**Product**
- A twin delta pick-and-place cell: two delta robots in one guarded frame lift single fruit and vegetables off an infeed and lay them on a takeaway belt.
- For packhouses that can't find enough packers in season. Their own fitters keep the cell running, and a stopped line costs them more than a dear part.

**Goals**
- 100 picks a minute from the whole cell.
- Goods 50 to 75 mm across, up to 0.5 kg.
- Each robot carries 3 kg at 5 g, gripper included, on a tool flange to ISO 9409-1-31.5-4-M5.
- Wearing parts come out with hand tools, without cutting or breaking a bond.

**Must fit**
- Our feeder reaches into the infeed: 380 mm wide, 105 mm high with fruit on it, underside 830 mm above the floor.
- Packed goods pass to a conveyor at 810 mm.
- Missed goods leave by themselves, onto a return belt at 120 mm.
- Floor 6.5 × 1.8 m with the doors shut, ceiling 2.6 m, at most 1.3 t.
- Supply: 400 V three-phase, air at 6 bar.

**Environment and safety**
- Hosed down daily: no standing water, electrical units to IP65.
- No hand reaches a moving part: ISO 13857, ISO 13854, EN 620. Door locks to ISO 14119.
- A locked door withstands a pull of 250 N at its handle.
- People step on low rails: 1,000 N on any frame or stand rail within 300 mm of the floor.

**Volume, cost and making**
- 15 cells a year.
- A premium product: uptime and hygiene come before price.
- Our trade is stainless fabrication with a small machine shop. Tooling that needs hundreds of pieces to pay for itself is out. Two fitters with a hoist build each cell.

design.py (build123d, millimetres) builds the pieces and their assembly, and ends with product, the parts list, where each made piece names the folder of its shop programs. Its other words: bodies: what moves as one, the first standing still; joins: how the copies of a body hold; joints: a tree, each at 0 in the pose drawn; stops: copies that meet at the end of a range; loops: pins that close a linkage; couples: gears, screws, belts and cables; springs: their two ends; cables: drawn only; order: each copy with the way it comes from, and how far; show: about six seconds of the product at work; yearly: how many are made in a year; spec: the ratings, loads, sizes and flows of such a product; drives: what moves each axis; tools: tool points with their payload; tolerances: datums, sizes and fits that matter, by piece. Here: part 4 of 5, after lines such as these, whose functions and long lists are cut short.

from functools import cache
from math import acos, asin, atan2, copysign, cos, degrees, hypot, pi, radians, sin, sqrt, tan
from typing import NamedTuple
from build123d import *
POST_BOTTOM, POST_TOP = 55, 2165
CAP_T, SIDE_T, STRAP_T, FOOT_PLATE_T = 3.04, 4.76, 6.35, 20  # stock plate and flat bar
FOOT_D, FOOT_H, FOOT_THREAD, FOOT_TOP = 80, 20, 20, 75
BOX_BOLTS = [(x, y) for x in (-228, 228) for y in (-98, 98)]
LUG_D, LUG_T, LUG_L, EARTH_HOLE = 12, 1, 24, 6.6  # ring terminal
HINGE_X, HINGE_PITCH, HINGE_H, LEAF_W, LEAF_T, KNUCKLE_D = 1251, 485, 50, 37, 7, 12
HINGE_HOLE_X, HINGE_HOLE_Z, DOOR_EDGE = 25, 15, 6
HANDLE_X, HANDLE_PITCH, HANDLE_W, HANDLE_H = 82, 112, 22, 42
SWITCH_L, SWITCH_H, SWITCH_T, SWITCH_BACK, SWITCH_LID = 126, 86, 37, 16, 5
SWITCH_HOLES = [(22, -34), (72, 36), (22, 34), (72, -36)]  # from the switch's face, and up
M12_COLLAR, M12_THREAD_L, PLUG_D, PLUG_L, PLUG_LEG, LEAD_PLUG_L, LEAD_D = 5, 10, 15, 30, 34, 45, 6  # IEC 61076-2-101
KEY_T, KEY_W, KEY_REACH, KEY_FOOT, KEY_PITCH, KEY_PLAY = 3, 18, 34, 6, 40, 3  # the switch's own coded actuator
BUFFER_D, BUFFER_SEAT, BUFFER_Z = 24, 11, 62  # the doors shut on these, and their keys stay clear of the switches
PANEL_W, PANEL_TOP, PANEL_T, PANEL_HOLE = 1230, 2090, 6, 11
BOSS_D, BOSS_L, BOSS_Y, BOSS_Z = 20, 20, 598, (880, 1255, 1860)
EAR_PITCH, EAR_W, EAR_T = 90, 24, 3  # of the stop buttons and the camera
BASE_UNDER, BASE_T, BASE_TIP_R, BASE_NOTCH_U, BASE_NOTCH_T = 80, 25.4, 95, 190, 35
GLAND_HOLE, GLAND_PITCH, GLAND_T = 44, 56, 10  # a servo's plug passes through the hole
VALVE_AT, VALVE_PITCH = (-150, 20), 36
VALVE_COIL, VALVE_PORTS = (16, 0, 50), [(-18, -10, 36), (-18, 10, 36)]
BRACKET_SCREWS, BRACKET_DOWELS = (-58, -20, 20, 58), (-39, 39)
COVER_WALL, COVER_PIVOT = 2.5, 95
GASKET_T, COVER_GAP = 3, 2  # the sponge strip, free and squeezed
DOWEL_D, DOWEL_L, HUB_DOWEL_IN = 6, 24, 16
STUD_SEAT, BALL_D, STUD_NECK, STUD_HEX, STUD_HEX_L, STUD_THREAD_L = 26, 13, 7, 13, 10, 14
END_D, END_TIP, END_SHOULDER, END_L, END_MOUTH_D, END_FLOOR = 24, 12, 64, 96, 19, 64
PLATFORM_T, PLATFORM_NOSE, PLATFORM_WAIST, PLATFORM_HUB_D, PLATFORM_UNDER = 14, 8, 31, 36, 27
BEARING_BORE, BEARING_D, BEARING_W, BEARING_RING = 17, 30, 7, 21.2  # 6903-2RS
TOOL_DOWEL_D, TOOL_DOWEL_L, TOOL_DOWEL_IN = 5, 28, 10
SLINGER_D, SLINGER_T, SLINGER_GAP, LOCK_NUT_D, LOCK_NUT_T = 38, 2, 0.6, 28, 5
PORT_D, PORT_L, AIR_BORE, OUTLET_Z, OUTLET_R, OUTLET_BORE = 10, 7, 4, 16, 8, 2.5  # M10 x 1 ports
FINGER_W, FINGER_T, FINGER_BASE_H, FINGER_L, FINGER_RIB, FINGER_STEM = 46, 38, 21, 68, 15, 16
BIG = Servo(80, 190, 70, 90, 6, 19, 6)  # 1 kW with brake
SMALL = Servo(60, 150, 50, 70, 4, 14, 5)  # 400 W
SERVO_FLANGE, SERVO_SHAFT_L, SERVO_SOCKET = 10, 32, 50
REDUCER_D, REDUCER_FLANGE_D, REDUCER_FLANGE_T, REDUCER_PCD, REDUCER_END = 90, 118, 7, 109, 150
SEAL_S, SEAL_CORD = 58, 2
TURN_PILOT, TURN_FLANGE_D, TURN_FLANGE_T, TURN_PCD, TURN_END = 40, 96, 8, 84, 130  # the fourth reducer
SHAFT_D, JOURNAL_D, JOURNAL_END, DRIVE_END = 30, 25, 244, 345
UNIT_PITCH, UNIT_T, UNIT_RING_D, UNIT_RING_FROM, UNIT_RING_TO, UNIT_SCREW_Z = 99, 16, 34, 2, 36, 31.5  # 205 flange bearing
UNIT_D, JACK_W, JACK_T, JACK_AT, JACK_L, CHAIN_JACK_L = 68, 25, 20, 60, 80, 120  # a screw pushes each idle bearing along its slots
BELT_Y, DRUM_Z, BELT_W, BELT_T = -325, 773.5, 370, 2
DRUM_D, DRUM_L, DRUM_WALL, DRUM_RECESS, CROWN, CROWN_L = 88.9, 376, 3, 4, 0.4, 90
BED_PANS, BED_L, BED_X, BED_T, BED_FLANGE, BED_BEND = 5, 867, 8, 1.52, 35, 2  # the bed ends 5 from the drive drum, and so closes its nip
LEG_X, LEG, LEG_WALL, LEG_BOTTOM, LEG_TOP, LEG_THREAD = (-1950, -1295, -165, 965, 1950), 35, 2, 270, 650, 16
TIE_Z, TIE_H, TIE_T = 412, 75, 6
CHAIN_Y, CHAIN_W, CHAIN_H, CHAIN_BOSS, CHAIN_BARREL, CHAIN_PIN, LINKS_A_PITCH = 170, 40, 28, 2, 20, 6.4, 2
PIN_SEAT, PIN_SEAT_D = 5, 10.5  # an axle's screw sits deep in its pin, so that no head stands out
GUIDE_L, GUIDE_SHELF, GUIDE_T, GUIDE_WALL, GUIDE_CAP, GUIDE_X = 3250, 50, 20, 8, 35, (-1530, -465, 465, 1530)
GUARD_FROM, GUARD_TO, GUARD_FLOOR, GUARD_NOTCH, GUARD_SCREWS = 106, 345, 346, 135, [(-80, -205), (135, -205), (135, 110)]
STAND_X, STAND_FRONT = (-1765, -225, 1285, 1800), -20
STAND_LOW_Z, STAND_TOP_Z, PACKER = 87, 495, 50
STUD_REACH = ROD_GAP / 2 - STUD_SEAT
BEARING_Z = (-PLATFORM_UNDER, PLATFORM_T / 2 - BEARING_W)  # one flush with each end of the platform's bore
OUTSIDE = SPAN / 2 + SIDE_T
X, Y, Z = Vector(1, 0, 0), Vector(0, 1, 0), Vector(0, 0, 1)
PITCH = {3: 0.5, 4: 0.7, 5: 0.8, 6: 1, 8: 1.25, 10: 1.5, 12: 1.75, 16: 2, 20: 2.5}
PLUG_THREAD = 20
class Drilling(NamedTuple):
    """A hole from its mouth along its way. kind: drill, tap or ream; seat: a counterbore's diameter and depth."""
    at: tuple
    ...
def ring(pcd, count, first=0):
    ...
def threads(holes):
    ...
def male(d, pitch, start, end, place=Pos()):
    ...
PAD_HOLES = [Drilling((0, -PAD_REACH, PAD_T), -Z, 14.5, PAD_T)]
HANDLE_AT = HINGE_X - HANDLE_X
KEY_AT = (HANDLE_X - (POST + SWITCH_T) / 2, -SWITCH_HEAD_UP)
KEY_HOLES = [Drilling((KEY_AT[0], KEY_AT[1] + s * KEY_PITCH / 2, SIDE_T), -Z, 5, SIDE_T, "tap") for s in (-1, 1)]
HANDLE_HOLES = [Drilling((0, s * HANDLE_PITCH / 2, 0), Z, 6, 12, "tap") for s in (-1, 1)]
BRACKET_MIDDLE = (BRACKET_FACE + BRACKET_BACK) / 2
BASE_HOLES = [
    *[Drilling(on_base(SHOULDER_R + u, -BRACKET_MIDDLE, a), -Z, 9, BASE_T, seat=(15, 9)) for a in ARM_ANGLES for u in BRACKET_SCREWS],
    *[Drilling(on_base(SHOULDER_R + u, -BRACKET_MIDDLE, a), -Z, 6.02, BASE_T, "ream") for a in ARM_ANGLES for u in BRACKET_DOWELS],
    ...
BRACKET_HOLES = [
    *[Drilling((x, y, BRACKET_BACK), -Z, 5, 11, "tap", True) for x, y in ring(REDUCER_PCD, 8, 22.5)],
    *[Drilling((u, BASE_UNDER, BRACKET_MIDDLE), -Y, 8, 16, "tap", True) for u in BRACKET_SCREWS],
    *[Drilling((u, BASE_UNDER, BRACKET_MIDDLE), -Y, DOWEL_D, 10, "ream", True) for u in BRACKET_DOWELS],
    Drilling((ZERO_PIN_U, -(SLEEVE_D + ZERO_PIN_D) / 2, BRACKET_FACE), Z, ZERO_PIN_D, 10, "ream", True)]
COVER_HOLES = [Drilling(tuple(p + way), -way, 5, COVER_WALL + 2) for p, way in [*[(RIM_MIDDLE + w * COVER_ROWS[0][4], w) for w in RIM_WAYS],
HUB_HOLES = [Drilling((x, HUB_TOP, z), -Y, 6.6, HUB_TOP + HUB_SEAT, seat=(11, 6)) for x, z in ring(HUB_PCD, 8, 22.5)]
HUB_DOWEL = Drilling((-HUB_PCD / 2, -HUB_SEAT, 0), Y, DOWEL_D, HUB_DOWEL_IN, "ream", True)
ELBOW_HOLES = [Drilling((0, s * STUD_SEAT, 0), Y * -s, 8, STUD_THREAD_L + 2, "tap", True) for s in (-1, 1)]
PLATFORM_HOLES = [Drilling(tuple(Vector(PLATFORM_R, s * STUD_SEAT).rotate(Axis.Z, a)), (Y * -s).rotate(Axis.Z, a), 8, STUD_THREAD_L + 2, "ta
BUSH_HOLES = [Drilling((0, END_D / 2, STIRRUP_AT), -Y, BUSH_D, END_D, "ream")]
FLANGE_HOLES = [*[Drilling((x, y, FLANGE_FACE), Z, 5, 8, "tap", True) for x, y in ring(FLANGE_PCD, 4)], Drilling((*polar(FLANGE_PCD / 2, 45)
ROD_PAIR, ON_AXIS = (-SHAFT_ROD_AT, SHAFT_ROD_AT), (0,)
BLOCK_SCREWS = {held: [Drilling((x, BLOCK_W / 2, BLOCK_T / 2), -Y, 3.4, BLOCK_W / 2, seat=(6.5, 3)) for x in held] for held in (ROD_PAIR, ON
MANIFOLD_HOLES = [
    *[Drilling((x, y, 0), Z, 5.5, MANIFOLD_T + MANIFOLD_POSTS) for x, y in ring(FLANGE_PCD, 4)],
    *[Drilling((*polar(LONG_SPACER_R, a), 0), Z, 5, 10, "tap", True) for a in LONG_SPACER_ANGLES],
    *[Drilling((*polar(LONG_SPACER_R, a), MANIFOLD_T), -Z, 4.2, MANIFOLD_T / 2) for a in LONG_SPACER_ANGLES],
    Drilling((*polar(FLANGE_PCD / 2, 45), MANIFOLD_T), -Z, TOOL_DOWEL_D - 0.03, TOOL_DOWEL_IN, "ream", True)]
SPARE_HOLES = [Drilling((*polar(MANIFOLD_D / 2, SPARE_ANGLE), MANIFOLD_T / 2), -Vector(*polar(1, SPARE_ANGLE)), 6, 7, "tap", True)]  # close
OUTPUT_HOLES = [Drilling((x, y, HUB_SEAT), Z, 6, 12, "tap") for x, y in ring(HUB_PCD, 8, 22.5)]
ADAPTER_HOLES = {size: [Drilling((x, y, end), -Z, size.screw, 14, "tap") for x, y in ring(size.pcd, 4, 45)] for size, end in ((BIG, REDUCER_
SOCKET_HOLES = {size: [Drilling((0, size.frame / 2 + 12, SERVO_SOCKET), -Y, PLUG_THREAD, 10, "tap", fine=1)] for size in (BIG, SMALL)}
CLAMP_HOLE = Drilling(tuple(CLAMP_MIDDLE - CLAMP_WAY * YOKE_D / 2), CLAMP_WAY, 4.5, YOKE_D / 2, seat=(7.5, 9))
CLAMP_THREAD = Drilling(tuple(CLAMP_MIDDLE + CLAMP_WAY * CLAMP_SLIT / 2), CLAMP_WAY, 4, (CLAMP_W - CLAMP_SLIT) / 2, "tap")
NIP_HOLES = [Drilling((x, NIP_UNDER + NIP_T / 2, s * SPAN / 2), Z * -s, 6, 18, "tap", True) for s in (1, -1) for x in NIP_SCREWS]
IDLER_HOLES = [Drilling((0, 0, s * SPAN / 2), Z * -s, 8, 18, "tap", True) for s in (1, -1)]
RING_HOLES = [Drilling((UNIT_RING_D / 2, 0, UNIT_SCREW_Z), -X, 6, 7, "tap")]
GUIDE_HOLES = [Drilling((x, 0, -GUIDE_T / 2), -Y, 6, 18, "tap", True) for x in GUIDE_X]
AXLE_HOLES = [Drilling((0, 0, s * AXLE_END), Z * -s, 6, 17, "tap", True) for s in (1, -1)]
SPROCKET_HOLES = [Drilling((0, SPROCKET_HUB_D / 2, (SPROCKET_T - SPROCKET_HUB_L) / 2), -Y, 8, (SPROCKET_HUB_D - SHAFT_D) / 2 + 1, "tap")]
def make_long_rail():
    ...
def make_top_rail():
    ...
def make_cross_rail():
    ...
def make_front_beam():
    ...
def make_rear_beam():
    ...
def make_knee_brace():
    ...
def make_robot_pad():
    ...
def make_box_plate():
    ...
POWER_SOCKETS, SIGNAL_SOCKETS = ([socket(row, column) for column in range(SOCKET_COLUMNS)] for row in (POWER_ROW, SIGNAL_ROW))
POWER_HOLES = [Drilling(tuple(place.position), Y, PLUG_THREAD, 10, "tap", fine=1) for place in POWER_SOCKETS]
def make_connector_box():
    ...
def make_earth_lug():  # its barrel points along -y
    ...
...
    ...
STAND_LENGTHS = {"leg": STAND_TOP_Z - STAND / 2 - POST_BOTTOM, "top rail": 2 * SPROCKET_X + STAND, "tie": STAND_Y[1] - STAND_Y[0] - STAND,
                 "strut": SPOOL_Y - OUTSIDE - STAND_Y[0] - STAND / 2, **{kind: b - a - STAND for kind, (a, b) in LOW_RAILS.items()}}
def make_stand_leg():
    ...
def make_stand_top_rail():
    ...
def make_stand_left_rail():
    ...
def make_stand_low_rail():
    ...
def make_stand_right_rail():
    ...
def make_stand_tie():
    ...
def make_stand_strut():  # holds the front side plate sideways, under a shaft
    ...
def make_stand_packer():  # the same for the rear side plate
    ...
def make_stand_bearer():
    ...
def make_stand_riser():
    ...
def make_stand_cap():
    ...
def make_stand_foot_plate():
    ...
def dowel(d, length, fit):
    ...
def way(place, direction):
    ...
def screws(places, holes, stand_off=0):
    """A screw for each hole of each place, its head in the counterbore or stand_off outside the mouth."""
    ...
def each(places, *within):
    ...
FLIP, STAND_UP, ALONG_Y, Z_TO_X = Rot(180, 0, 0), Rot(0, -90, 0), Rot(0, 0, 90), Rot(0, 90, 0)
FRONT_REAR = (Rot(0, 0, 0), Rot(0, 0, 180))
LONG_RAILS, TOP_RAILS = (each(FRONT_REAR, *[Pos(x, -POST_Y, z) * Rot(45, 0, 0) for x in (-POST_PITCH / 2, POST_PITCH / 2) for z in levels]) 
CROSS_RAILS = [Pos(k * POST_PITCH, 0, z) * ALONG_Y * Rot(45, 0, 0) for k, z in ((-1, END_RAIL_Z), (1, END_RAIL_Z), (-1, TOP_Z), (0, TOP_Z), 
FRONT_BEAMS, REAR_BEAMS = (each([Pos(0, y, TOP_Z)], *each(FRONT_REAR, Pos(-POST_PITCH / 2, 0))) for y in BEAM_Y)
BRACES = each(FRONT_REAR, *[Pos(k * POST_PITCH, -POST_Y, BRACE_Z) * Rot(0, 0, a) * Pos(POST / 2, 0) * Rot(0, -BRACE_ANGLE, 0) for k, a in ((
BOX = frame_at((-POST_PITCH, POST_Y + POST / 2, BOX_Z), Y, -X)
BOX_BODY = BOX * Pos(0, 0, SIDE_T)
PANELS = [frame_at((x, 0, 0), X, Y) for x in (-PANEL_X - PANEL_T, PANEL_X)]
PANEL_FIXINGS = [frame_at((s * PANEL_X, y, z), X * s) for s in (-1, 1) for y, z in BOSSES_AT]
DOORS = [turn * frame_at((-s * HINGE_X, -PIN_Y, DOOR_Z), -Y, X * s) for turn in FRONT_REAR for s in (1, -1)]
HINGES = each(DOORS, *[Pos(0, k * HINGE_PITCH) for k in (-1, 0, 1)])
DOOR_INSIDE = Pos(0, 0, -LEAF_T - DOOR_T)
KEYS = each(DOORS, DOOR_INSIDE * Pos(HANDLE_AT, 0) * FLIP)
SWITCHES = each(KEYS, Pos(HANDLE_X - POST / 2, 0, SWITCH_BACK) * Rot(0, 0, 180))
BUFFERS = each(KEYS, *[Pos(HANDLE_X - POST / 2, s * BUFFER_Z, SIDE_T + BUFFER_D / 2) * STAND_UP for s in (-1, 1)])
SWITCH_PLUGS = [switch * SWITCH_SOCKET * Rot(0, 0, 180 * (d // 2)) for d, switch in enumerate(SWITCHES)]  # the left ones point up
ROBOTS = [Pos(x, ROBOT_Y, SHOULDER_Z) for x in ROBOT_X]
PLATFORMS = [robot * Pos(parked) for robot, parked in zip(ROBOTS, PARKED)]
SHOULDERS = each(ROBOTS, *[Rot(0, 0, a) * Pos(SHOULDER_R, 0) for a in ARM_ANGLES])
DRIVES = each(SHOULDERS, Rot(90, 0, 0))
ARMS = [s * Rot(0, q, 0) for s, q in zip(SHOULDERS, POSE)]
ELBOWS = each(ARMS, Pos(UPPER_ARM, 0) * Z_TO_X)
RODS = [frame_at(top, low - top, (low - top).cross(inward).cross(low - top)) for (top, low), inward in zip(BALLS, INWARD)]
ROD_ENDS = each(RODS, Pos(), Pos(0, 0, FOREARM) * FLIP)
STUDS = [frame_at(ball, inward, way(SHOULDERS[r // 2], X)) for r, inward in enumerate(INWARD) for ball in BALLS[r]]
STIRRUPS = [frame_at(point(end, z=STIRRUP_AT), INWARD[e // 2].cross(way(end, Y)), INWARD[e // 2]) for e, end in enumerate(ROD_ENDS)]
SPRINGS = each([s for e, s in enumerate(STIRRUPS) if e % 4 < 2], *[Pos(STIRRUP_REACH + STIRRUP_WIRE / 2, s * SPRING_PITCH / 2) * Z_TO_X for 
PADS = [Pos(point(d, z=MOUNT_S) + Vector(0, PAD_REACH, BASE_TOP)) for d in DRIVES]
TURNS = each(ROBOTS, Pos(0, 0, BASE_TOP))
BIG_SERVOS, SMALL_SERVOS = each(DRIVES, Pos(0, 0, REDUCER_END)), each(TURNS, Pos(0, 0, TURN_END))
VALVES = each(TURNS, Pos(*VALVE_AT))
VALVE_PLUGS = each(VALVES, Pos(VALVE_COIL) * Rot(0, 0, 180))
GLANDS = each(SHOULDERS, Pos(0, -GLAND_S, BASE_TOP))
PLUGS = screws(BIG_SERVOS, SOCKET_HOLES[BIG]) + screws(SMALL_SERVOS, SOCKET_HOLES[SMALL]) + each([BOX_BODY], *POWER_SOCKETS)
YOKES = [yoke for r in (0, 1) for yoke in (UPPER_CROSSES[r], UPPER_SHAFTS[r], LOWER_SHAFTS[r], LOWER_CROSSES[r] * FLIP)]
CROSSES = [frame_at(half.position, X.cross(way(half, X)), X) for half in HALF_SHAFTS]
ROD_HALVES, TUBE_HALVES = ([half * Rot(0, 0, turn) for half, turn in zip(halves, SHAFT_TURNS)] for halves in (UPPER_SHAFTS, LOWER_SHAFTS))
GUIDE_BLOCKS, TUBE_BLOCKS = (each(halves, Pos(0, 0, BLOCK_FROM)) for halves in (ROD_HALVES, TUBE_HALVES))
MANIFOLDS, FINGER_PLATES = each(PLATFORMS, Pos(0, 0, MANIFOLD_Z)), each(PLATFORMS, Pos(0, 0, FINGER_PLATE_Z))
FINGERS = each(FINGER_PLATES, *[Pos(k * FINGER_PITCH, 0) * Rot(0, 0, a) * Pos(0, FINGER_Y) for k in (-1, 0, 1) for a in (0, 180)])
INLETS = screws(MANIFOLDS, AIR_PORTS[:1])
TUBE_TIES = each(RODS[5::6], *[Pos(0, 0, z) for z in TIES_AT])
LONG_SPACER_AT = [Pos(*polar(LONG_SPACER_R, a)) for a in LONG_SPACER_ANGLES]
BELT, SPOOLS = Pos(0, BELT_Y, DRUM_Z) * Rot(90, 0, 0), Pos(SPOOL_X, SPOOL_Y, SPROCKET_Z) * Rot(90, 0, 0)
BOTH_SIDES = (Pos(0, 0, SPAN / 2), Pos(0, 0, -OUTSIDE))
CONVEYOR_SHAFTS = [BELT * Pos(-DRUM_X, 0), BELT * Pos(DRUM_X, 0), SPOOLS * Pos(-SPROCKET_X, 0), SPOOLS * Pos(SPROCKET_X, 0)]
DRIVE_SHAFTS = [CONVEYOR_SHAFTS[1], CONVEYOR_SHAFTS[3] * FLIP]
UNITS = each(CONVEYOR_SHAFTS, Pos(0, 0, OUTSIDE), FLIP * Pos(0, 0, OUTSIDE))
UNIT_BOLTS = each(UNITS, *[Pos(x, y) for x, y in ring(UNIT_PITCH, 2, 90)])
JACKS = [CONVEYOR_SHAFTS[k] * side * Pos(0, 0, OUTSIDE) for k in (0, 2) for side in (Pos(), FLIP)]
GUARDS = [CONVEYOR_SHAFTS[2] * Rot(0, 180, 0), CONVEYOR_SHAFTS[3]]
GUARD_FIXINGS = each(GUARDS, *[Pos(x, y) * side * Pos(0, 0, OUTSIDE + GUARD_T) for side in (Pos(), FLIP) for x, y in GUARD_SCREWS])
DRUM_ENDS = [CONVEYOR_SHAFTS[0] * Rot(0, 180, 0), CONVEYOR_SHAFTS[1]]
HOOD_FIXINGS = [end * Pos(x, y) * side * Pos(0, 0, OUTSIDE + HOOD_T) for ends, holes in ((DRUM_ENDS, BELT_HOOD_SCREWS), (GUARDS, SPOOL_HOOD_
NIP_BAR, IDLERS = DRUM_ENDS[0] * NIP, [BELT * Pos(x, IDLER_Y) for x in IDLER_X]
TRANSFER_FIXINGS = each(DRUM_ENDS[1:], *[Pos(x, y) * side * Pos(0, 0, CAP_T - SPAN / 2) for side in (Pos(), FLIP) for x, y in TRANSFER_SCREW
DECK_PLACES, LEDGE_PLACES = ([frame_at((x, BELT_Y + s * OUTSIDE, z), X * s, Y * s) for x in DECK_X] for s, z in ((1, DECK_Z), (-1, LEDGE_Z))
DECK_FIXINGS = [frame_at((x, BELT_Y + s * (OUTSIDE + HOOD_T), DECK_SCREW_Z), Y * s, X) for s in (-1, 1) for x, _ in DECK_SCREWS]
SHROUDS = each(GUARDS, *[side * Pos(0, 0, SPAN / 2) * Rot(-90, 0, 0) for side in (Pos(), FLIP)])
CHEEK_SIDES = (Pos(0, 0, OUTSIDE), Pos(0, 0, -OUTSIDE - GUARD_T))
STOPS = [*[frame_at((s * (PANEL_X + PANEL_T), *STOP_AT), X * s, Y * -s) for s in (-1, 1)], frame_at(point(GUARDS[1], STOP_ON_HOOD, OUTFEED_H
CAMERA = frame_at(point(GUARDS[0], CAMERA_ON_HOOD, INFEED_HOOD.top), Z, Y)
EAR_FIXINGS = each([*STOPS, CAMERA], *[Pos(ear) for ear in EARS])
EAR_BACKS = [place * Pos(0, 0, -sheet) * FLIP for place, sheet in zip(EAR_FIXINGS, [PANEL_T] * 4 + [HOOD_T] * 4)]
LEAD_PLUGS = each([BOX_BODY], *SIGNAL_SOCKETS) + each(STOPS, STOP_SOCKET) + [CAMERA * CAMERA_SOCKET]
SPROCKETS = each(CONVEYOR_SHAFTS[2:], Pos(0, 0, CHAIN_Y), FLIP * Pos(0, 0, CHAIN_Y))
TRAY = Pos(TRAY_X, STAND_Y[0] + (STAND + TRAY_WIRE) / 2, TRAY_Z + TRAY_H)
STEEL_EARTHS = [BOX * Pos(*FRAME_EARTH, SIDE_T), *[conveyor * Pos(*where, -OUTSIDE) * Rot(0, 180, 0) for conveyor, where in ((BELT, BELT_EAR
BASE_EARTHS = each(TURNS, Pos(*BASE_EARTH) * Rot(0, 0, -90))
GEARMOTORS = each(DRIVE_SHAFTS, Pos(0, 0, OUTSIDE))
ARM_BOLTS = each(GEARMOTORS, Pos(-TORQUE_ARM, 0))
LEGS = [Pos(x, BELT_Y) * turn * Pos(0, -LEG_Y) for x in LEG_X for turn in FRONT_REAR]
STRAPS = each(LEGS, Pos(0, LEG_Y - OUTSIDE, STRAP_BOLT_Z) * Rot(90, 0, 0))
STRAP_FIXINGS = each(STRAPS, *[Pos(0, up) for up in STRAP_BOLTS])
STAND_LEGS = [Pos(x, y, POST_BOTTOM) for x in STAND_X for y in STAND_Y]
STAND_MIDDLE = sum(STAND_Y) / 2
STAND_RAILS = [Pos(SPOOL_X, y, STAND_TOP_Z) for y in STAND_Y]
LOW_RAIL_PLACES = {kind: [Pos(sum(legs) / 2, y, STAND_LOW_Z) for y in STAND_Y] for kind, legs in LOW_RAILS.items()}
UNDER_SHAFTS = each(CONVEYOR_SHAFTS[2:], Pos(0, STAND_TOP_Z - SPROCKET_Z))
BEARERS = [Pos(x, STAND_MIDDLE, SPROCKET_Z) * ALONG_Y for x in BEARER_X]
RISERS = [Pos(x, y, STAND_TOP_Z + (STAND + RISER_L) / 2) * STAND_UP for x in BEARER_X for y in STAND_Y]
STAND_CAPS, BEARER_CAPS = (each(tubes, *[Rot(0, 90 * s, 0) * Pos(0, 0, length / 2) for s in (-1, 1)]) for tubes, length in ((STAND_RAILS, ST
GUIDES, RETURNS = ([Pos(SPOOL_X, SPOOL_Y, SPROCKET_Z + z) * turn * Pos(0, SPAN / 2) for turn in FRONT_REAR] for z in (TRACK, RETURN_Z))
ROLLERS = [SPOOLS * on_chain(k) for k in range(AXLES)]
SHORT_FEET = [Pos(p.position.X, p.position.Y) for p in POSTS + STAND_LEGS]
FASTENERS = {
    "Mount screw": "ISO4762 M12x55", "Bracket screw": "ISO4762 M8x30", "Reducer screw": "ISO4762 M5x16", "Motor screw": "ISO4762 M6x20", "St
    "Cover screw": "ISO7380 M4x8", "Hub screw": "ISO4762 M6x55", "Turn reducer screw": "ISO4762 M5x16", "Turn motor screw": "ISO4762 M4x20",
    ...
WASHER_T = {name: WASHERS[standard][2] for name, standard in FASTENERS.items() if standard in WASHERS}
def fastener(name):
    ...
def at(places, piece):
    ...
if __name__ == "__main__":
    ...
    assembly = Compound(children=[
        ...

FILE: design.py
        *at(LONG_RAILS, make_long_rail()),  # Long rail
        *at(TOP_RAILS, make_top_rail()),  # Top rail
        *at(CROSS_RAILS, make_cross_rail()),  # Cross rail
        *at(FRONT_BEAMS, make_front_beam()),  # Front beam
        *at(REAR_BEAMS, make_rear_beam()),  # Rear beam
        *at(BRACES, make_knee_brace()),  # Knee brace
        *at(PADS, make_robot_pad()),  # Robot pad
        *at(each(PANEL_FIXINGS, Pos(0, 0, -BOSS_L)), make_panel_boss()),  # Panel boss
        *at(SHORT_FEET, make_short_foot()),  # Short foot
        *at(each(SHORT_FEET, Pos(0, 0, POST_BOTTOM - FOOT_PLATE_T) * FLIP), fastener("Foot nut")),  # Foot nut
        BOX * make_box_plate(),  # Box plate-1
        BOX_BODY * make_connector_box(),  # Connector box-1
        *at([BOX * Pos(x, y, SIDE_T + 2) for x, y in BOX_BOLTS], fastener("Box screw")),  # Box screw
        *at([BOX * Pos(x, y) * FLIP for x, y in BOX_BOLTS], fastener("Box nut")),  # Box nut
        *at(STEEL_EARTHS + BASE_EARTHS, make_earth_lug()),  # Earth lug
        *at(each(STEEL_EARTHS, Pos(0, 0, LUG_T)), fastener("Earth bolt")),  # Earth bolt
        *at(each(STEEL_EARTHS, Pos(0, 0, -SIDE_T) * FLIP), fastener("Earth nut")),  # Earth nut
        *at(each(BASE_EARTHS, Pos(0, 0, LUG_T)), fastener("Earth screw")),  # Earth screw

        *at(each(DOORS, DOOR_INSIDE), make_door_panel()),  # Door panel
        *at(HINGES, make_post_leaf()),  # Post leaf
        *at(HINGES, make_door_leaf()),  # Door leaf
        *at(each(HINGES, *[Pos(-HINGE_HOLE_X, s * HINGE_HOLE_Z) for s in (-1, 1)]), fastener("Post hinge screw")),  # Post hinge screw
        *at(each(HINGES, *[Pos(HINGE_HOLE_X, s * HINGE_HOLE_Z) for s in (-1, 1)]), fastener("Door hinge screw")),  # Door hinge screw
        *at(each(HINGES, *[DOOR_INSIDE * Pos(HINGE_HOLE_X, s * HINGE_HOLE_Z) * FLIP for s in (-1, 1)]), fastener("Door washer")),  # Door washer
        *at(each(HINGES, *[DOOR_INSIDE * Pos(HINGE_HOLE_X, s * HINGE_HOLE_Z, -WASHER_T["Door washer"]) * FLIP for s in (-1, 1)]), fastener("Door nut")),  # Door nut
        *at(each(DOORS, Pos(HANDLE_AT, 0, -LEAF_T)), make_handle()),  # Handle
        *at(KEYS, make_key_plate()),  # Key plate
        *at(each(KEYS, Pos(*KEY_AT, SIDE_T)), make_switch_key()),  # Switch key
        *at(screws(KEYS, KEY_HOLES, KEY_FOOT), fastener("Key screw")),  # Key screw
        *at(each(KEYS, *[Pos(0, s * HANDLE_PITCH / 2, SIDE_T) for s in (-1, 1)]), fastener("Handle screw")),  # Handle screw
        *at(SWITCHES, make_door_switch()),  # Door switch
        *at(SWITCH_PLUGS, m12_plug()),  # Switch plug
        *at(each(SWITCHES, *[Pos(SWITCH_T - SWITCH_LID, y, z) * Z_TO_X for z, y in SWITCH_HOLES]), fastener("Switch screw")),  # Switch screw
        *at(BUFFERS, make_door_buffer()),  # Door buffer
        *at(each(BUFFERS, Pos(0, 0, BUFFER_D - BUFFER_SEAT)), fastener("Buffer screw")),  # Buffer screw

        *at(PANELS, make_end_panel()),  # End panel
        *at(each(PANEL_FIXINGS, Pos(0, 0, PANEL_T)), fastener("Panel washer")),  # Panel washer
        *at(each(PANEL_FIXINGS, Pos(0, 0, PANEL_T + WASHER_T["Panel washer"])), fastener("Panel screw")),  # Panel screw
        *at(DRUM_ENDS, make_belt_hood()),  # Belt hood
        GUARDS[0] * make_infeed_hood(),  # Infeed hood-1
        GUARDS[1] * make_outfeed_hood(),  # Outfeed hood-1
        *at(HOOD_FIXINGS, fastener("Hood washer")),  # Hood washer
        *at(each(HOOD_FIXINGS, Pos(0, 0, WASHER_T["Hood washer"])), fastener("Hood screw")),  # Hood screw
        *at(STOPS, make_stop_box()),  # Stop box
        *at(STOPS, make_stop_button()),  # Stop button
        CAMERA * make_camera(),  # Camera-1
        *at(each(EAR_FIXINGS, Pos(0, 0, EAR_T)), fastener("Ear screw")),  # Ear screw
        *at(EAR_BACKS, fastener("Ear washer")),  # Ear washer
        *at(each(EAR_BACKS, Pos(0, 0, WASHER_T["Ear washer"])), fastener("Ear nut")),  # Ear nut
        *at(LEAD_PLUGS, make_lead_plug()),  # Lead plug

        *at(ROBOTS, make_base_plate()),  # Base plate
        *at(screws(PADS, PAD_HOLES), fastener("Mount washer")),  # Mount washer
        *at(screws(PADS, PAD_HOLES, WASHER_T["Mount washer"]), fastener("Mount screw")),  # Mount screw
        *at(DRIVES, make_drive_bracket()),  # Drive bracket
        *at(screws(ROBOTS, [h for h in BASE_HOLES if h.d == 9]), fastener("Bracket screw")),  # Bracket screw
        *at(each(SHOULDERS, *[Pos(u, -BRACKET_MIDDLE, BASE_UNDER - 10) for u in BRACKET_DOWELS]) + screws(ARMS, [HUB_DOWEL], -HUB_DOWEL_IN), dowel(DOWEL_D, DOWEL_L, "m6")),  # Dowel
        *at(DRIVES, make_reducer_housing()),  # Reducer housing
        *at(each(DRIVES, Pos(0, 0, 48), Pos(0, 0, 61)), make_reducer_bearing()),  # Reducer bearing

        *at(each(ARMS, Rot(90, 0, 0)), make_reducer_output()),  # Reducer output
        *at(DRIVES, make_reducer_input()),  # Reducer input
        *at(each(DRIVES, Pos(0, 0, SEAL_S)), make_reducer_seal()),  # Reducer seal
        *at(screws(DRIVES, BRACKET_HOLES[:8], REDUCER_FLANGE_T), fastener("Reducer screw")),  # Reducer screw
        *at(BIG_SERVOS, servo_case(BIG)),  # Servo case
        *at(BIG_SERVOS, servo_stator(BIG)),  # Servo stator
        *at(BIG_SERVOS, servo_rotor(BIG)),  # Servo rotor
        *at(each(BIG_SERVOS, Pos(0, 0, 2), Pos(0, 0, BIG.length - 75)), servo_bearing(BIG)),  # Servo bearing
        *at(BIG_SERVOS, make_servo_brake()),  # Servo brake
        *at(BIG_SERVOS, servo_encoder(BIG)),  # Servo encoder
        *at(screws(DRIVES, ADAPTER_HOLES[BIG], SERVO_FLANGE), fastener("Motor screw")),  # Motor screw
        *at(PLUGS, make_servo_plug()),  # Servo plug
        *at(GLANDS, make_gland()),  # Gland
        *at(each(GLANDS, *[Pos(x, y, GLAND_T) for x, y in ring(GLAND_PITCH, 2, 90)]), fastener("Gland screw")),  # Gland screw
        *at(DRIVES, make_cover_stay()),  # Cover stay
        *at(screws(ROBOTS, [h for h in BASE_HOLES if h.d == 5.5]), fastener("Stay screw")),  # Stay screw
        *at(DRIVES, make_drive_cover()),  # Drive cover
        *at(DRIVES, make_cover_gasket()),  # Cover gasket
        *at(screws(DRIVES, COVER_HOLES, -1), fastener("Cover screw")),  # Cover screw
        *at(TURNS, make_turn_housing()),  # Turn reducer housing
        *at(TURNS, make_turn_output()),  # Turn reducer output
        *at(TURNS, make_turn_input()),  # Turn reducer input
        *at(each(TURNS, *[Pos(x, y, TURN_FLANGE_T) for x, y in ring(TURN_PCD, 4)]), fastener("Turn reducer screw")),  # Turn reducer screw
        *at(SMALL_SERVOS, servo_case(SMALL)),  # Turn servo case
        *at(SMALL_SERVOS, servo_stator(SMALL)),  # Turn servo stator
        *at(SMALL_SERVOS, servo_rotor(SMALL)),  # Turn servo rotor
        *at(each(SMALL_SERVOS, Pos(0, 0, 2), Pos(0, 0, SMALL.length - 75)), servo_bearing(SMALL)),  # Turn servo bearing
        *at(SMALL_SERVOS, servo_encoder(SMALL)),  # Turn servo encoder
        *at(screws(TURNS, ADAPTER_HOLES[SMALL], SERVO_FLANGE), fastener("Turn motor screw")),  # Turn motor screw
        *at(VALVES, make_air_valve()),  # Air valve
        *at(VALVE_PLUGS, m12_plug()),  # Valve plug
        *at(each(VALVES, *[Pos(0, s * VALVE_PITCH / 2, 22) for s in (-1, 1)]), fastener("Valve screw")),  # Valve screw

        *at(ARMS, make_arm_hub()),  # Arm hub
        *at(screws(ARMS, HUB_HOLES), fastener("Hub screw")),  # Hub screw
        *at(each(ARMS, Z_TO_X), make_arm_tube()),  # Arm tube
        *at(ELBOWS, make_elbow()),  # Elbow
        *at(STUDS, make_ball_stud()),  # Ball stud
        *at(RODS, make_forearm_tube()),  # Forearm tube
        *at(ROD_ENDS, make_rod_end()),  # Rod end
        *at(each(ROD_ENDS, Z_TO_X), make_liner()),  # Liner
        *at(screws(ROD_ENDS, BUSH_HOLES, -END_D), make_stirrup_bush()),  # Stirrup bush
        *at(STIRRUPS, make_stirrup()),  # Stirrup
        *at(SPRINGS, make_spring()),  # Spring
        *at(TUBE_TIES, make_tube_tie()),  # Tube tie

        *at(PLATFORMS, make_platform()),  # Platform
        *at(each(PLATFORMS, *[Pos(0, 0, z) for z in BEARING_Z]), make_bearing_outer()),  # Bearing outer ring
        *at(each(PLATFORMS, *[Pos(0, 0, z) for z in BEARING_Z]), make_bearing_inner()),  # Bearing inner ring
        *at(each(PLATFORMS, Pos(0, 0, BEARING_Z[0] + BEARING_W)), make_bearing_spacer()),  # Bearing spacer
        *at(PLATFORMS, make_spindle()),  # Spindle
        *at(each(PLATFORMS, Pos(0, 0, PLATFORM_T / 2)), make_slinger()),  # Slinger
        *at(each(PLATFORMS, Pos(0, 0, PLATFORM_T / 2 + SLINGER_T)), make_lock_nut()),  # Lock nut
        *at(YOKES, make_yoke()),  # Yoke
        *at(CROSSES, make_cross()),  # Cross
        *at(screws(YOKES, [CLAMP_HOLE]), fastener("Clamp screw")),  # Clamp screw
        *at(ROD_HALVES, make_shaft_head()),  # Shaft head
        *at(each(ROD_HALVES, *[Pos(x, 0) for x in ROD_PAIR]), make_shaft_rod()),  # Shaft rod
        *at(GUIDE_BLOCKS, make_guide_block()),  # Guide block
        *at(TUBE_HALVES, make_tube_head()),  # Tube head
        *at(TUBE_HALVES, make_shaft_tube()),  # Shaft tube
        *at(TUBE_BLOCKS, make_tube_block()),  # Tube block
        *at(screws(GUIDE_BLOCKS, BLOCK_SCREWS[ROD_PAIR]) + screws(TUBE_BLOCKS, BLOCK_SCREWS[ON_AXIS]), fastener("Block screw")),  # Block screw
        *at(MANIFOLDS, make_manifold()),  # Manifold
        *at(screws(MANIFOLDS, MANIFOLD_HOLES[-1:], -TOOL_DOWEL_IN), dowel(TOOL_DOWEL_D, TOOL_DOWEL_L, "h8")),  # Tool dowel
        *at(screws(MANIFOLDS, MANIFOLD_HOLES[:4]), fastener("Flange screw")),  # Flange screw
        *at(INLETS, make_air_inlet()),  # Air inlet
        *at(screws(MANIFOLDS, SPARE_HOLES), fastener("Spare screw")),  # Spare screw
        *at(each(MANIFOLDS, FLIP), make_air_divider()),  # Air divider
        *at(each(FINGER_PLATES, *[p * Pos(0, 0, SIDE_T) for p in LONG_SPACER_AT]), make_long_spacer()),  # Long spacer
        *at(FINGER_PLATES, make_finger_plate()),  # Finger plate
        *at(each(FINGER_PLATES, *[p * FLIP for p in LONG_SPACER_AT]), fastener("Plate screw")),  # Plate screw
        *at(FINGERS, make_finger_base()),  # Finger base
        *at(each(FINGERS, Pos(0, 0, -FINGER_BASE_H)), make_finger()),  # Finger
        *at(each(FINGERS, Pos(0, 0, SIDE_T)), fastener("Finger nut")),  # Finger nut

        *at(each([BELT], *BOTH_SIDES), make_belt_idle_side()),  # Belt idle side
        *at(each([BELT], *BOTH_SIDES), make_belt_drive_side()),  # Belt drive side
        *at([Pos(BED_X + (k - BED_PANS // 2) * BED_L, BELT_Y, DRUM_Z + DRUM_D / 2 - 0.05) for k in range(BED_PANS)], make_bed_pan()),  # Bed pan
        *at(DECK_PLACES, make_deck()),  # Deck
        *at(LEDGE_PLACES, make_ledge()),  # Ledge
        *at(DECK_FIXINGS, fastener("Deck washer")),  # Deck washer
        *at(each(DECK_FIXINGS, Pos(0, 0, WASHER_T["Deck washer"])), fastener("Deck screw")),  # Deck screw
        *at(IDLERS, make_idler_axle()),  # Idler axle
        *at(IDLERS, make_idler()),  # Idler
        *at(screws(IDLERS, IDLER_HOLES, SIDE_T), fastener("Idler bolt")),  # Idler bolt
        NIP_BAR * make_nip_bar(),  # Nip bar-1
        *at(screws([NIP_BAR], NIP_HOLES, SIDE_T), fastener("Nip screw")),  # Nip screw
        DRUM_ENDS[1] * Pos(TRANSFER_X, 0) * Z_TO_X * make_transfer_plate(),  # Transfer plate-1
        *at(TRANSFER_FIXINGS, fastener("Transfer screw")),  # Transfer screw
        *at(STRAPS, make_leg_strap()),  # Leg strap
        *at(each(STRAP_FIXINGS, Pos(0, 0, STRAP_T)), fastener("Strap bolt")),  # Strap bolt
        *at(each(STRAP_FIXINGS, Pos(0, 0, -SIDE_T) * FLIP), fastener("Strap nut")),  # Strap nut
        *at(each(LEGS, Pos(0, 0, (LEG_BOTTOM + LEG_TOP) / 2) * STAND_UP), make_belt_leg()),  # Belt leg
        *at(each(LEGS, Pos(0, 0, LEG_TOP)) + BEARER_CAPS, make_leg_cap()),  # Leg cap
        *at(each(LEGS, Pos(0, 0, LEG_BOTTOM - FOOT_PLATE_T)), make_leg_foot_plate()),  # Leg foot plate
        *at([Pos(x, BELT_Y, TIE_Z) * ALONG_Y for x in LEG_X], make_leg_tie()),  # Leg tie
        *at(LEGS, make_long_foot()),  # Long foot
        *at(each(LEGS, Pos(0, 0, LEG_BOTTOM - FOOT_PLATE_T) * FLIP), fastener("Leg nut")),  # Leg nut
        CONVEYOR_SHAFTS[0] * make_idle_shaft(),  # Idle shaft-1
        DRIVE_SHAFTS[0] * make_drive_shaft(),  # Drive shaft-1
        CONVEYOR_SHAFTS[2] * make_sprocket_idle_shaft(),  # Sprocket idle shaft-1
        DRIVE_SHAFTS[1] * make_sprocket_drive_shaft(),  # Sprocket drive shaft-1
        *at(DRIVE_SHAFTS + each(CONVEYOR_SHAFTS[2:], *SPROCKET_KEYS), make_drive_key()),  # Drive key
        *at(CONVEYOR_SHAFTS[:2], make_drum_tube()),  # Drum tube
        *at(each(CONVEYOR_SHAFTS[:2], *[Pos(0, 0, s * (DRUM_L / 2 - DRUM_RECESS - STRAP_T / 2)) for s in (-1, 1)]), make_drum_disc()),  # Drum disc
        BELT * make_belt(),  # Belt-1
        *at(UNITS, make_bearing_flange()),  # Bearing flange
        *at(UNITS, make_bearing_insert()),  # Bearing insert
        *at(each(UNITS, Pos(JOURNAL_D / 2 + 6, 0, UNIT_SCREW_Z) * Z_TO_X), fastener("Insert screw")),  # Insert screw
        *at(each(UNIT_BOLTS, Pos(0, 0, UNIT_T)), fastener("Bearing bolt")),  # Bearing bolt
        *at(each(UNIT_BOLTS, Pos(0, 0, -SIDE_T) * FLIP), fastener("Bearing nut")),  # Bearing nut
        *at(each(JACKS, Pos(JACK_AT, 0)), make_jack_block()),  # Jack block
        *at(each(JACKS[:2], Pos(UNIT_D / 2 + JACK_L, 0, JACK_W / 2) * Z_TO_X), fastener("Jack screw")),  # Jack screw
        *at(each(JACKS[2:], Pos(UNIT_D / 2 + CHAIN_JACK_L, 0, JACK_W / 2) * Z_TO_X), fastener("Chain jack screw")),  # Chain jack screw
        *at(each(JACKS, Pos(JACK_AT + JACK_T, 0, JACK_W / 2) * Z_TO_X), fastener("Jack nut")),  # Jack nut
        *at(GEARMOTORS, make_gearmotor()),  # Gearmotor
        *at(GEARMOTORS, make_gearmotor_wheel()),  # Gearmotor wheel
        *at(each(ARM_BOLTS, Pos(0, 0, GEAR_FROM + ARM_T)), fastener("Torque arm bolt")),  # Torque arm bolt
        *at(each(ARM_BOLTS, Pos(0, 0, -SIDE_T) * FLIP), fastener("Torque arm nut")),  # Torque arm nut

        *at(each(STAND_LEGS, Pos(0, 0, STAND_LENGTHS["leg"] / 2) * STAND_UP), make_stand_leg()),  # Stand leg
        *at(each(STAND_LEGS, Pos(0, 0, -FOOT_PLATE_T)), make_stand_foot_plate()),  # Stand foot plate
        *at(STAND_RAILS, make_stand_top_rail()),  # Stand top rail
        *at([Pos(x, STAND_MIDDLE, STAND_LOW_Z) * ALONG_Y for x in STAND_X], make_stand_tie()),  # Stand tie
        *at(LOW_RAIL_PLACES["left rail"], make_stand_left_rail()),  # Stand left rail
        *at(LOW_RAIL_PLACES["low rail"], make_stand_low_rail()),  # Stand low rail
        *at(LOW_RAIL_PLACES["right rail"], make_stand_right_rail()),  # Stand right rail
        *at(each(UNDER_SHAFTS, Pos(0, 0, OUTSIDE + STAND_LENGTHS["strut"] / 2) * Z_TO_X), make_stand_strut()),  # Stand strut
        *at(each(UNDER_SHAFTS, FLIP * Pos(0, 0, OUTSIDE)), make_stand_packer()),  # Stand packer
        *at(RISERS, make_stand_riser()),  # Stand riser
        *at(BEARERS, make_stand_bearer()),  # Stand bearer
        *at(STAND_CAPS, make_stand_cap()),  # Stand cap
        TRAY * make_cable_tray(),  # Cable tray-1
        *at(each([SPOOLS], *BOTH_SIDES), make_spool_idle_side()),  # Spool idle side
        *at(each([SPOOLS], *BOTH_SIDES), make_spool_drive_side()),  # Spool drive side
        *at(GUIDES, make_chain_guide()),  # Chain guide
        *at(RETURNS, make_return_strip()),  # Return strip
        *at(each(RETURNS, Pos(0, 0, -GUIDE_T) * FLIP), make_return_rail()),  # Return rail
        *at(screws(GUIDES + RETURNS, GUIDE_HOLES, SIDE_T), fastener("Guide screw")),  # Guide screw
        *at(SPROCKETS, make_sprocket()),  # Sprocket
        *at(screws(SPROCKETS, SPROCKET_HOLES), fastener("Sprocket screw")),  # Sprocket screw
        *at([SPOOLS * turn * Pos(0, 0, CHAIN_Y) for turn in (Pos(), Rot(0, 180, 0))], make_chain()),  # Chain
        *at(ROLLERS, make_axle()),  # Axle
        *at(screws(ROLLERS, AXLE_HOLES, PIN_SEAT), fastener("Axle screw")),  # Axle screw
        *at(ROLLERS, make_spool_hub()),  # Spool hub
        *at(ROLLERS, make_spool()),  # Spool
        *at(SHROUDS, make_sprocket_shroud()),  # Sprocket shroud
        GUARDS[0] * make_end_guard(),  # End guard-1
        GUARDS[0] * Pos(GUARD_FROM, TUNNEL_ROOF) * Rot(90, 0, 0) * make_tunnel_roof(),  # Tunnel roof-1
        *at(each(GUARDS[:1], *CHEEK_SIDES), make_infeed_cheek()),  # Infeed cheek
        GUARDS[1] * make_chute(),  # Chute-1
        GUARDS[1] * make_chute_roof(),  # Chute roof-1
        *at(each(GUARDS[1:], *CHEEK_SIDES), make_outfeed_cheek()),  # Outfeed cheek
        *at(GUARD_FIXINGS, fastener("Guard screw")),  # Guard screw
    ])


# ---- The product
def one(piece, index):
    return f"{piece}-{index + 1}"


def some(piece, index, count):
    """The index-th set of count copies."""
    return [one(piece, index * count + k) for k in range(count)]


def every(piece, count):
    return some(piece, 0, count)


STEEL, ALUMINIUM, ACETAL = "stainless steel 304", "aluminium 6061-T6", "acetal (POM)"
BLACK, BRIGHT = "black anodised", "stainless steel"
MADE = {
    (STEEL, BRIGHT): ["Left post", "Centre post", "Right post", "Post cap", "Post foot plate", "Long rail", "Top rail", "Cross rail", "Front beam", "Rear beam", "Knee brace", "Robot pad", "Panel boss", "Box plate", "Key plate",
                      "Belt idle side", "Belt drive side", "Bed pan", "Transfer plate", "Leg strap", "Belt leg", "Leg cap", "Leg foot plate", "Leg tie", "Idle shaft", "Drive shaft", "Drum tube", "Drum disc",
                      "Stand leg", "Stand foot plate", "Stand top rail", "Stand tie", "Stand left rail", "Stand low rail", "Stand right rail", "Stand strut", "Stand packer", "Stand riser", "Stand bearer", "Stand cap",
                      "Spool idle side", "Spool drive side", "Return rail", "Sprocket idle shaft", "Sprocket drive shaft", "Axle", "Jack block",
                      "Sprocket shroud", "End guard", "Tunnel roof", "Infeed cheek", "Chute", "Chute roof", "Outfeed cheek"],
    (ALUMINIUM, BLACK): ["Base plate", "Drive bracket", "Cover stay", "Arm hub", "Elbow", "Rod end", "Platform"], ("aluminium 7075-T6", BLACK): ["Shaft head", "Tube head"],
    ("aluminium 6063-T6", BLACK): ["Shaft rod", "Shaft tube"],
    (ALUMINIUM, "aluminium"): ["Long spacer", "Manifold", "Finger plate"], ("stainless steel 303", BRIGHT): ["Bearing spacer", "Slinger"],
    ("stainless steel 420", BRIGHT): ["Ball stud"], ("stainless steel 420", "blackened steel"): ["Spindle"], ("stainless spring steel 301", BRIGHT): ["Stirrup", "Spring"],
    (ACETAL, "white plastic"): ["Liner", "Stirrup bush", "Guide block", "Tube block", "Nip bar"], ("ABS", "white plastic"): ["Drive cover"], ("HDPE", "#1746a8 plastic"): ["Chain guide", "Return strip"],
    ("PC", "clear"): ["Door panel", "End panel"], ("PET", "clear"): ["Belt hood", "Infeed hood", "Outfeed hood"], ("PET", "#1746a8 plastic"): ["Deck", "Ledge"]}
pieces = {name: {"folder": name.lower().replace(" ", "_"), "material": material, "finish": finish} for (material, finish), names in MADE.items() for name in names}
# Screws and nuts are A4-80; those in metal without a lock nut or a nylon ring go in with medium threadlocker, as do the ball studs;
# threadlocker cracks ABS and PC, so the screws through covers, doors and end panels go in dry, with a nylon patch, DIN 267-28;
# the handles' and the keys' have tamper-proof sockets, ISO 14119
pieces |= {name: {"bought": standard, "finish": BRIGHT, "material": STEEL} for name, standard in FASTENERS.items()}


def bought(name, material, finish, parts):
    """One bought article; parts gives the grams of each of its pieces."""
    pieces.update({part: {"bought": name, "material": material, "finish": finish} | ({"grams": grams} if grams else {}) for part, grams in parts.items()})


bought("AC servo motor 1 kW, 3.2 N m, 3000 rpm, 400 V, 80 frame, IP65, with 24 V brake and absolute encoder", "steel", "black paint",
       {"Servo case": 1000, "Servo stator": 1350, "Servo rotor": 750, "Servo bearing": 60, "Servo brake": 550, "Servo encoder": 90})
bought("planetary reducer 25:1, size 090, IP65, flange output 8 x M6 on 50, 160 N m rated, 290 N m peak", "steel", "steel", {"Reducer housing": 1900, "Reducer bearing": 190, "Reducer output": 1350, "Reducer input": 280})
bought("AC servo motor 400 W, 1.27 N m, 3000 rpm, 400 V, 60 frame, IP65, with absolute encoder", "steel", "black paint",
       {"Turn servo case": 450, "Turn servo stator": 520, "Turn servo rotor": 280, "Turn servo bearing": 30, "Turn servo encoder": 60})
bought("planetary reducer 10:1, size 060, IP65, 40 N m, ordered with a 12 mm square on its output shaft", "steel", "black paint", {"Turn reducer housing": 900, "Turn reducer output": 400, "Turn reducer input": 140})
bought("washdown geared motor with hollow shaft, 0.37 kW, 400 V, 50 rpm, 60 N m, IP65, with torque arm and tracking encoder", STEEL, BRIGHT, {"Gearmotor": 14500, "Gearmotor wheel": 1400})
bought("flange ball bearing SUCFL205, stainless, for M10 bolts", STEEL, BRIGHT, {"Bearing flange": 480, "Bearing insert": 150})

bought("universal joint DIN 808 W, 25 x 56, stainless, with sealed needle bearings free of play and slit clamp hubs for 12 mm squares", STEEL, "steel", {"Yoke": 58, "Cross": 22})
bought("sealed ball bearing 6903-2RS, 17 x 30 x 7, stainless, food grease", "stainless steel 420", "steel", {"Bearing outer ring": 12, "Bearing inner ring": 6})
bought("offset guard door hinge 74 x 50, 180 degrees", "PA6-GF30", "black plastic", {"Post leaf": 55, "Door leaf": 20})
bought("soft pneumatic finger actuator with its base, -0.6 to 1 bar", ALUMINIUM, "black plastic", {"Finger base": 45, "Finger": 50})
bought("conveyor spool 100 x 122, running free on its hub, 14 bore", ACETAL, "white plastic", {"Spool": 380, "Spool hub": 75})
bought("plastic conveyor chain with hollow stainless pins, counterbored for M6, pitch 66.5, 128 links", ACETAL, "white plastic", {"Chain": 9380})
bought("sprocket for that chain, 16 teeth, 30 bore with a keyway in line with a tooth", ACETAL, "white plastic", {"Sprocket": 1700})
bought("return roller 400 with three rings 70 across, on sealed bearings, with a stainless axle tapped M8", STEEL, BRIGHT, {"Idler axle": 480, "Idler": 500})
bought("wire mesh cable tray 60 x 60 x 2200, stainless", STEEL, BRIGHT, {"Cable tray": 1700})
bought("polyurethane conveyor belt 370 x 2 on polyester fabric, 6 N/mm at 1 %, with low chevron cleats, closed by a flush plastic hinge with a pin that pulls out", "TPU", "#1c6fd0 plastic", {"Belt": 8020})
bought("carbon fibre tube 50 x 46 x 257, ground", "carbon fibre", "black plastic", {"Arm tube": 120})
bought("carbon fibre tube 16 x 13 x 757, ground", "carbon fibre", "black plastic", {"Forearm tube": 80})
bought("ORING 86.8x2", "rubber EPDM", "black rubber", {"Reducer seal": None})
bought("ISO2338 6x24", STEEL, BRIGHT, {"Dowel": None})
bought("ISO2338 5x28", STEEL, BRIGHT, {"Tool dowel": None})
bought(f"closed-cell silicone sponge strip {GASKET_T} x {COVER_WALL}, self-adhesive", "foam", "black rubber", {"Cover gasket": 5})
bought("cable tie with a second loop, metal-detectable", "PA6", "white plastic", {"Tube tie": 1})
bought("ring terminal M6, 6 mm2, tinned, with serrated faces", "copper", "nickel", {"Earth lug": 3})
bought("self-locking bearing nut KM3, M17 x 1", STEEL, BRIGHT, {"Lock nut": 13})
bought("parallel key DIN 6885 A 8 x 7 x 50", STEEL, BRIGHT, {"Drive key": 21})
bought("hybrid servo plug, 630 V 20 A, keyed, IP65", "brass", "nickel", {"Servo plug": 60})
bought("split cable gland with flange and gasket, for a 44 hole, IP66", "PA6", "black plastic", {"Gland": 45})
bought("solenoid valve 5/3, 24 V 2 W, IP65, M12 socket, with 1 bar regulator, vacuum ejector and silencer", ALUMINIUM, "aluminium", {"Air valve": 260})
bought("push-in fitting M10 x 1 with thread sealant, 6 mm", "brass", "nickel", {"Air inlet": 12})
bought("push-in divider M10 x 1 with thread sealant, 6 x 4 mm", "brass", "nickel", {"Air divider": 30})
bought("bridge handle 112, M6", "PA6-GF30", "#3d5560 plastic", {"Handle": 80})
bought("guard-locking safety switch 24 V 7 W, 126 x 86 x 37, IP65, M12 socket", "PBT-GF30", "#d0281e plastic", {"Door switch": 400})
bought("coded actuator of that safety switch, self-aligning", STEEL, BRIGHT, {"Switch key": 40})
bought("rubber buffer 24 x 24 with a steel sleeve", "rubber EPDM", "black rubber", {"Door buffer": 16})
bought("emergency stop button in its box, two channels, 24 V, IP66, M12 socket", "PC", "#f2c500 plastic", {"Stop box": 190, "Stop button": 30})
bought("smart camera with wide lens and ring light, 24 V 8 W, IP67, M12 socket", ALUMINIUM, BLACK, {"Camera": 380})
bought("straight M12 plug, 8 poles, IP65, moulded onto its lead", "TPU", "black plastic", {"Lead plug": 18})
bought("angled M12 plug, 8 poles, IP65, moulded onto its lead", "TPU", "black plastic", {"Switch plug": 20})
bought("angled M12 plug, 3 poles, IP65, moulded onto its lead", "TPU", "black plastic", {"Valve plug": 20})
bought("stainless connector box IP66 with 20 sockets, 7 glands, two trunk connectors and an emergency stop button", STEEL, BRIGHT, {"Connector box": 7500})
bought("levelling foot M20 x 55, 80 across", STEEL, BRIGHT, {"Short foot": 500})
bought("levelling foot M16 x 325, 60 across", STEEL, BRIGHT, {"Long foot": 720})
pieces["Spool hub"]["finish"] = "black plastic"
pieces["Idler"] |= {"material": "PP", "finish": "black plastic"}
pieces["Spare screw"]["finish"] = "blackened steel"
pieces["Stop button"]["finish"] = "#d0281e plastic"
pieces["Finger"] |= {"material": "silicone", "finish": "#0a1f78 plastic"}
pieces["Servo stator"]["finish"] = pieces["Turn servo stator"]["finish"] = "copper"
pieces["Reducer housing"]["finish"] = "black paint"
pieces["Stirrup"]["flexible"] = True
for name, listed in {
    "Reducer housing": threads(ADAPTER_HOLES[BIG]), "Reducer output": threads(OUTPUT_HOLES), "Turn reducer housing": threads(ADAPTER_HOLES[SMALL]),
    "Servo case": threads(SOCKET_HOLES[BIG]), "Turn servo case": threads(SOCKET_HOLES[SMALL]), "Servo plug": male(PLUG_THREAD, 1, 0, -8),
    "Yoke": threads([CLAMP_THREAD]), "Idler axle": threads(IDLER_HOLES), "Bearing insert": threads(RING_HOLES), "Sprocket": threads(SPROCKET_HOLES), "Handle": threads(HANDLE_HOLES), "Finger base": male(10, 1, 0, FINGER_STEM),
    **dict.fromkeys(("Switch plug", "Valve plug", "Lead plug"), threads([Drilling((0, 0, 0), Z, 12, M12_THREAD_L + 1, "tap", fine=1)])),
    **{name: male(12, 1, 0, M12_THREAD_L, place) for name, place in (("Air valve", Pos(VALVE_COIL)), ("Door switch", SWITCH_SOCKET), ("Stop box", STOP_SOCKET), ("Camera", CAMERA_SOCKET))},
    "Connector box": threads(POWER_HOLES) + [thread for place in SIGNAL_SOCKETS for thread in male(12, 1, 0, M12_THREAD_L, place)],
    "Air inlet": male(PORT_D, 1, 0, -PORT_L), "Air divider": male(PORT_D, 1, 0, -PORT_L),
    "Short foot": male(FOOT_THREAD, PITCH[FOOT_THREAD], FOOT_H, FOOT_TOP), "Long foot": male(LEG_THREAD, PITCH[LEG_THREAD], FOOT_H, LEG_BOTTOM + FOOT_TOP),
    "Lock nut": threads([Drilling((0, 0, 0), Z, BEARING_BORE, LOCK_NUT_T, "tap", fine=SPINDLE_PITCH)]), "Spindle": male(BEARING_BORE, SPINDLE_PITCH, SPINDLE_RELIEF[1], SPINDLE_STEP) + threads(FLANGE_HOLES),
    "Ball stud": male(8, PITCH[8], STUD_REACH + STUD_RELIEF, STUD_REACH + STUD_THREAD_L), "Elbow": threads(ELBOW_HOLES), "Platform": threads(PLATFORM_HOLES),
}.items():
    pieces[name]["threads"] = listed

FINGER_RANGE, CROSS_BEND = [-15, 24], 45  # from full vacuum to full pressure; DIN 808
BALL_RANGE, STIRRUP_RANGE = {"tilt": [-90, 90], "lean": [-90, 90], "turn": [-130, 130]}, [-75, 75]
bodies, joins, joints, loops, couples, drives, stops, springs, tools = {"frame": []}, [], [], [], [], [], [], [], []


def joint(name, kind, on, moves, where, axis, **more):
    joints.append({"name": name, "type": kind, "on": on, "moves": moves, "at": list(where), "axis": list(axis), **more})


def put(copies, direction, travel):
    return {"put": [copies] if isinstance(copies, str) else copies, "from": list(direction), "travel": travel}


def put_by(copies, *path):
    return {"put": [copies] if isinstance(copies, str) else copies, "path": [list(move) for move in path]}


def start(*copies):
    return {"put": list(copies)}


def group(name, *steps):
    return {"group": name, "steps": list(steps)}


def weld(piece, *others):
    joins.extend([piece, other, "weld"] for other in others)  # TIG, sealed all round


def earth_steps(k):
    """The spool conveyor's nut comes down between the chain guides."""
    out, nut = way(STEEL_EARTHS[k], Z), one("Earth nut", k)
    return [put(one("Earth lug", k), out, 10), put(one("Earth bolt", k), out, 20), put_by(nut, -out * 100, Z * 400) if k == 2 else put(nut, -out, 12)]


def frame_steps():
    """The front and the rear wall are welded flat, then joined by the cross rails and the roof."""
    steps = []
    for f, turn in enumerate(FRONT_REAR):
        posts = [one(name, f) for name in ("Left post", "Centre post", "Right post")]
        out = way(turn, -Y)
        wall = [start(posts[1])]
        for bay in (0, 1):
            rails, along = [*some("Long rail", 2 * f + bay, 2), one("Top rail", 2 * f + bay)], way(turn, X * (2 * bay - 1))
            wall += [put(rails, along, 100), put(posts[2 * bay], along, 100)]
            for rail in rails:
                weld(rail, *posts[bay:bay + 2])
            for k in (0, 1):
                brace = one("Knee brace", 6 * f + 2 * bay + k)
                weld(brace, posts[bay + k], rails[2])
                wall.append(put_by(brace, way(turn, X * (1 - 2 * k)) * 30 - Z * 60, out * 200))
        for k, name in enumerate(posts):
            weld(name, one("Post cap", 2 * k + f), one("Post foot plate", 2 * k + f))
        wall += [put([one("Post cap", 2 * k + f) for k in range(3)], Z, 30), put([one("Post foot plate", 2 * k + f) for k in range(3)], -Z, 30)]
        steps.append(group(("front wall", "rear wall")[f], *wall))
    line = {-1: ("Left post-1", "Right post-2"), 0: ("Centre post-1", "Centre post-2"), 1: ("Right post-1", "Left post-2")}
    for rail, k in zip(every("Cross rail", 5), (-1, 1, -1, 0, 1)):
        weld(rail, *line[k])
    beams = [[one("Front beam", bay), one("Rear beam", bay)] for bay in (0, 1)]
    for bay, (front, rear) in enumerate(beams):
        pads = some("Robot pad", bay, 3)
        weld(front, one("Cross rail", 2 + bay), one("Cross rail", 3 + bay), *pads[:2])
        weld(rear, one("Cross rail", 2 + bay), one("Cross rail", 3 + bay), pads[2])
    roof = [start("Cross rail-4"), put(beams[0], -X, 100), put("Cross rail-3", -X, 100), put(beams[1], X, 100), put("Cross rail-5", X, 100), put(every("Robot pad", 6), -Z, 100)]
    steps += [group("roof", *roof), start("@front wall"), put("@roof", Y, 100), put(every("Cross rail", 2), Y, 100), put("@rear wall", Y, 100)]
    for f, turn in enumerate(FRONT_REAR):
        for k, s in enumerate((-1, 1)):
            brace = one("Knee brace", 6 * f + 4 + k)
            weld(brace, one(("Left post", "Right post")[k], f), one("Cross rail", 3 + s * (1 - 2 * f)))
            steps.append(put_by(brace, way(turn, Y) * 30 - Z * 60, way(turn, X * s) * 200))
    for end, s in enumerate((-1, 1)):
        bosses = some("Panel boss", end, len(BOSSES_AT))
        for boss, (y, _) in zip(bosses, BOSSES_AT):
            weld(boss, line[s][y > 0])
        steps.append(put(bosses, X * s, 30))
    weld("Box plate-1", line[-1][1])
    return steps + [put("Box plate-1", Y, 50), put(every("Foot nut", 6), -Z, 30), put(every("Short foot", 6), -Z, 60),
                    put("Connector box-1", Y, 50), put(every("Box screw", 4), Y, 30), put(every("Box nut", 4), -Y, 20), *earth_steps(0)]
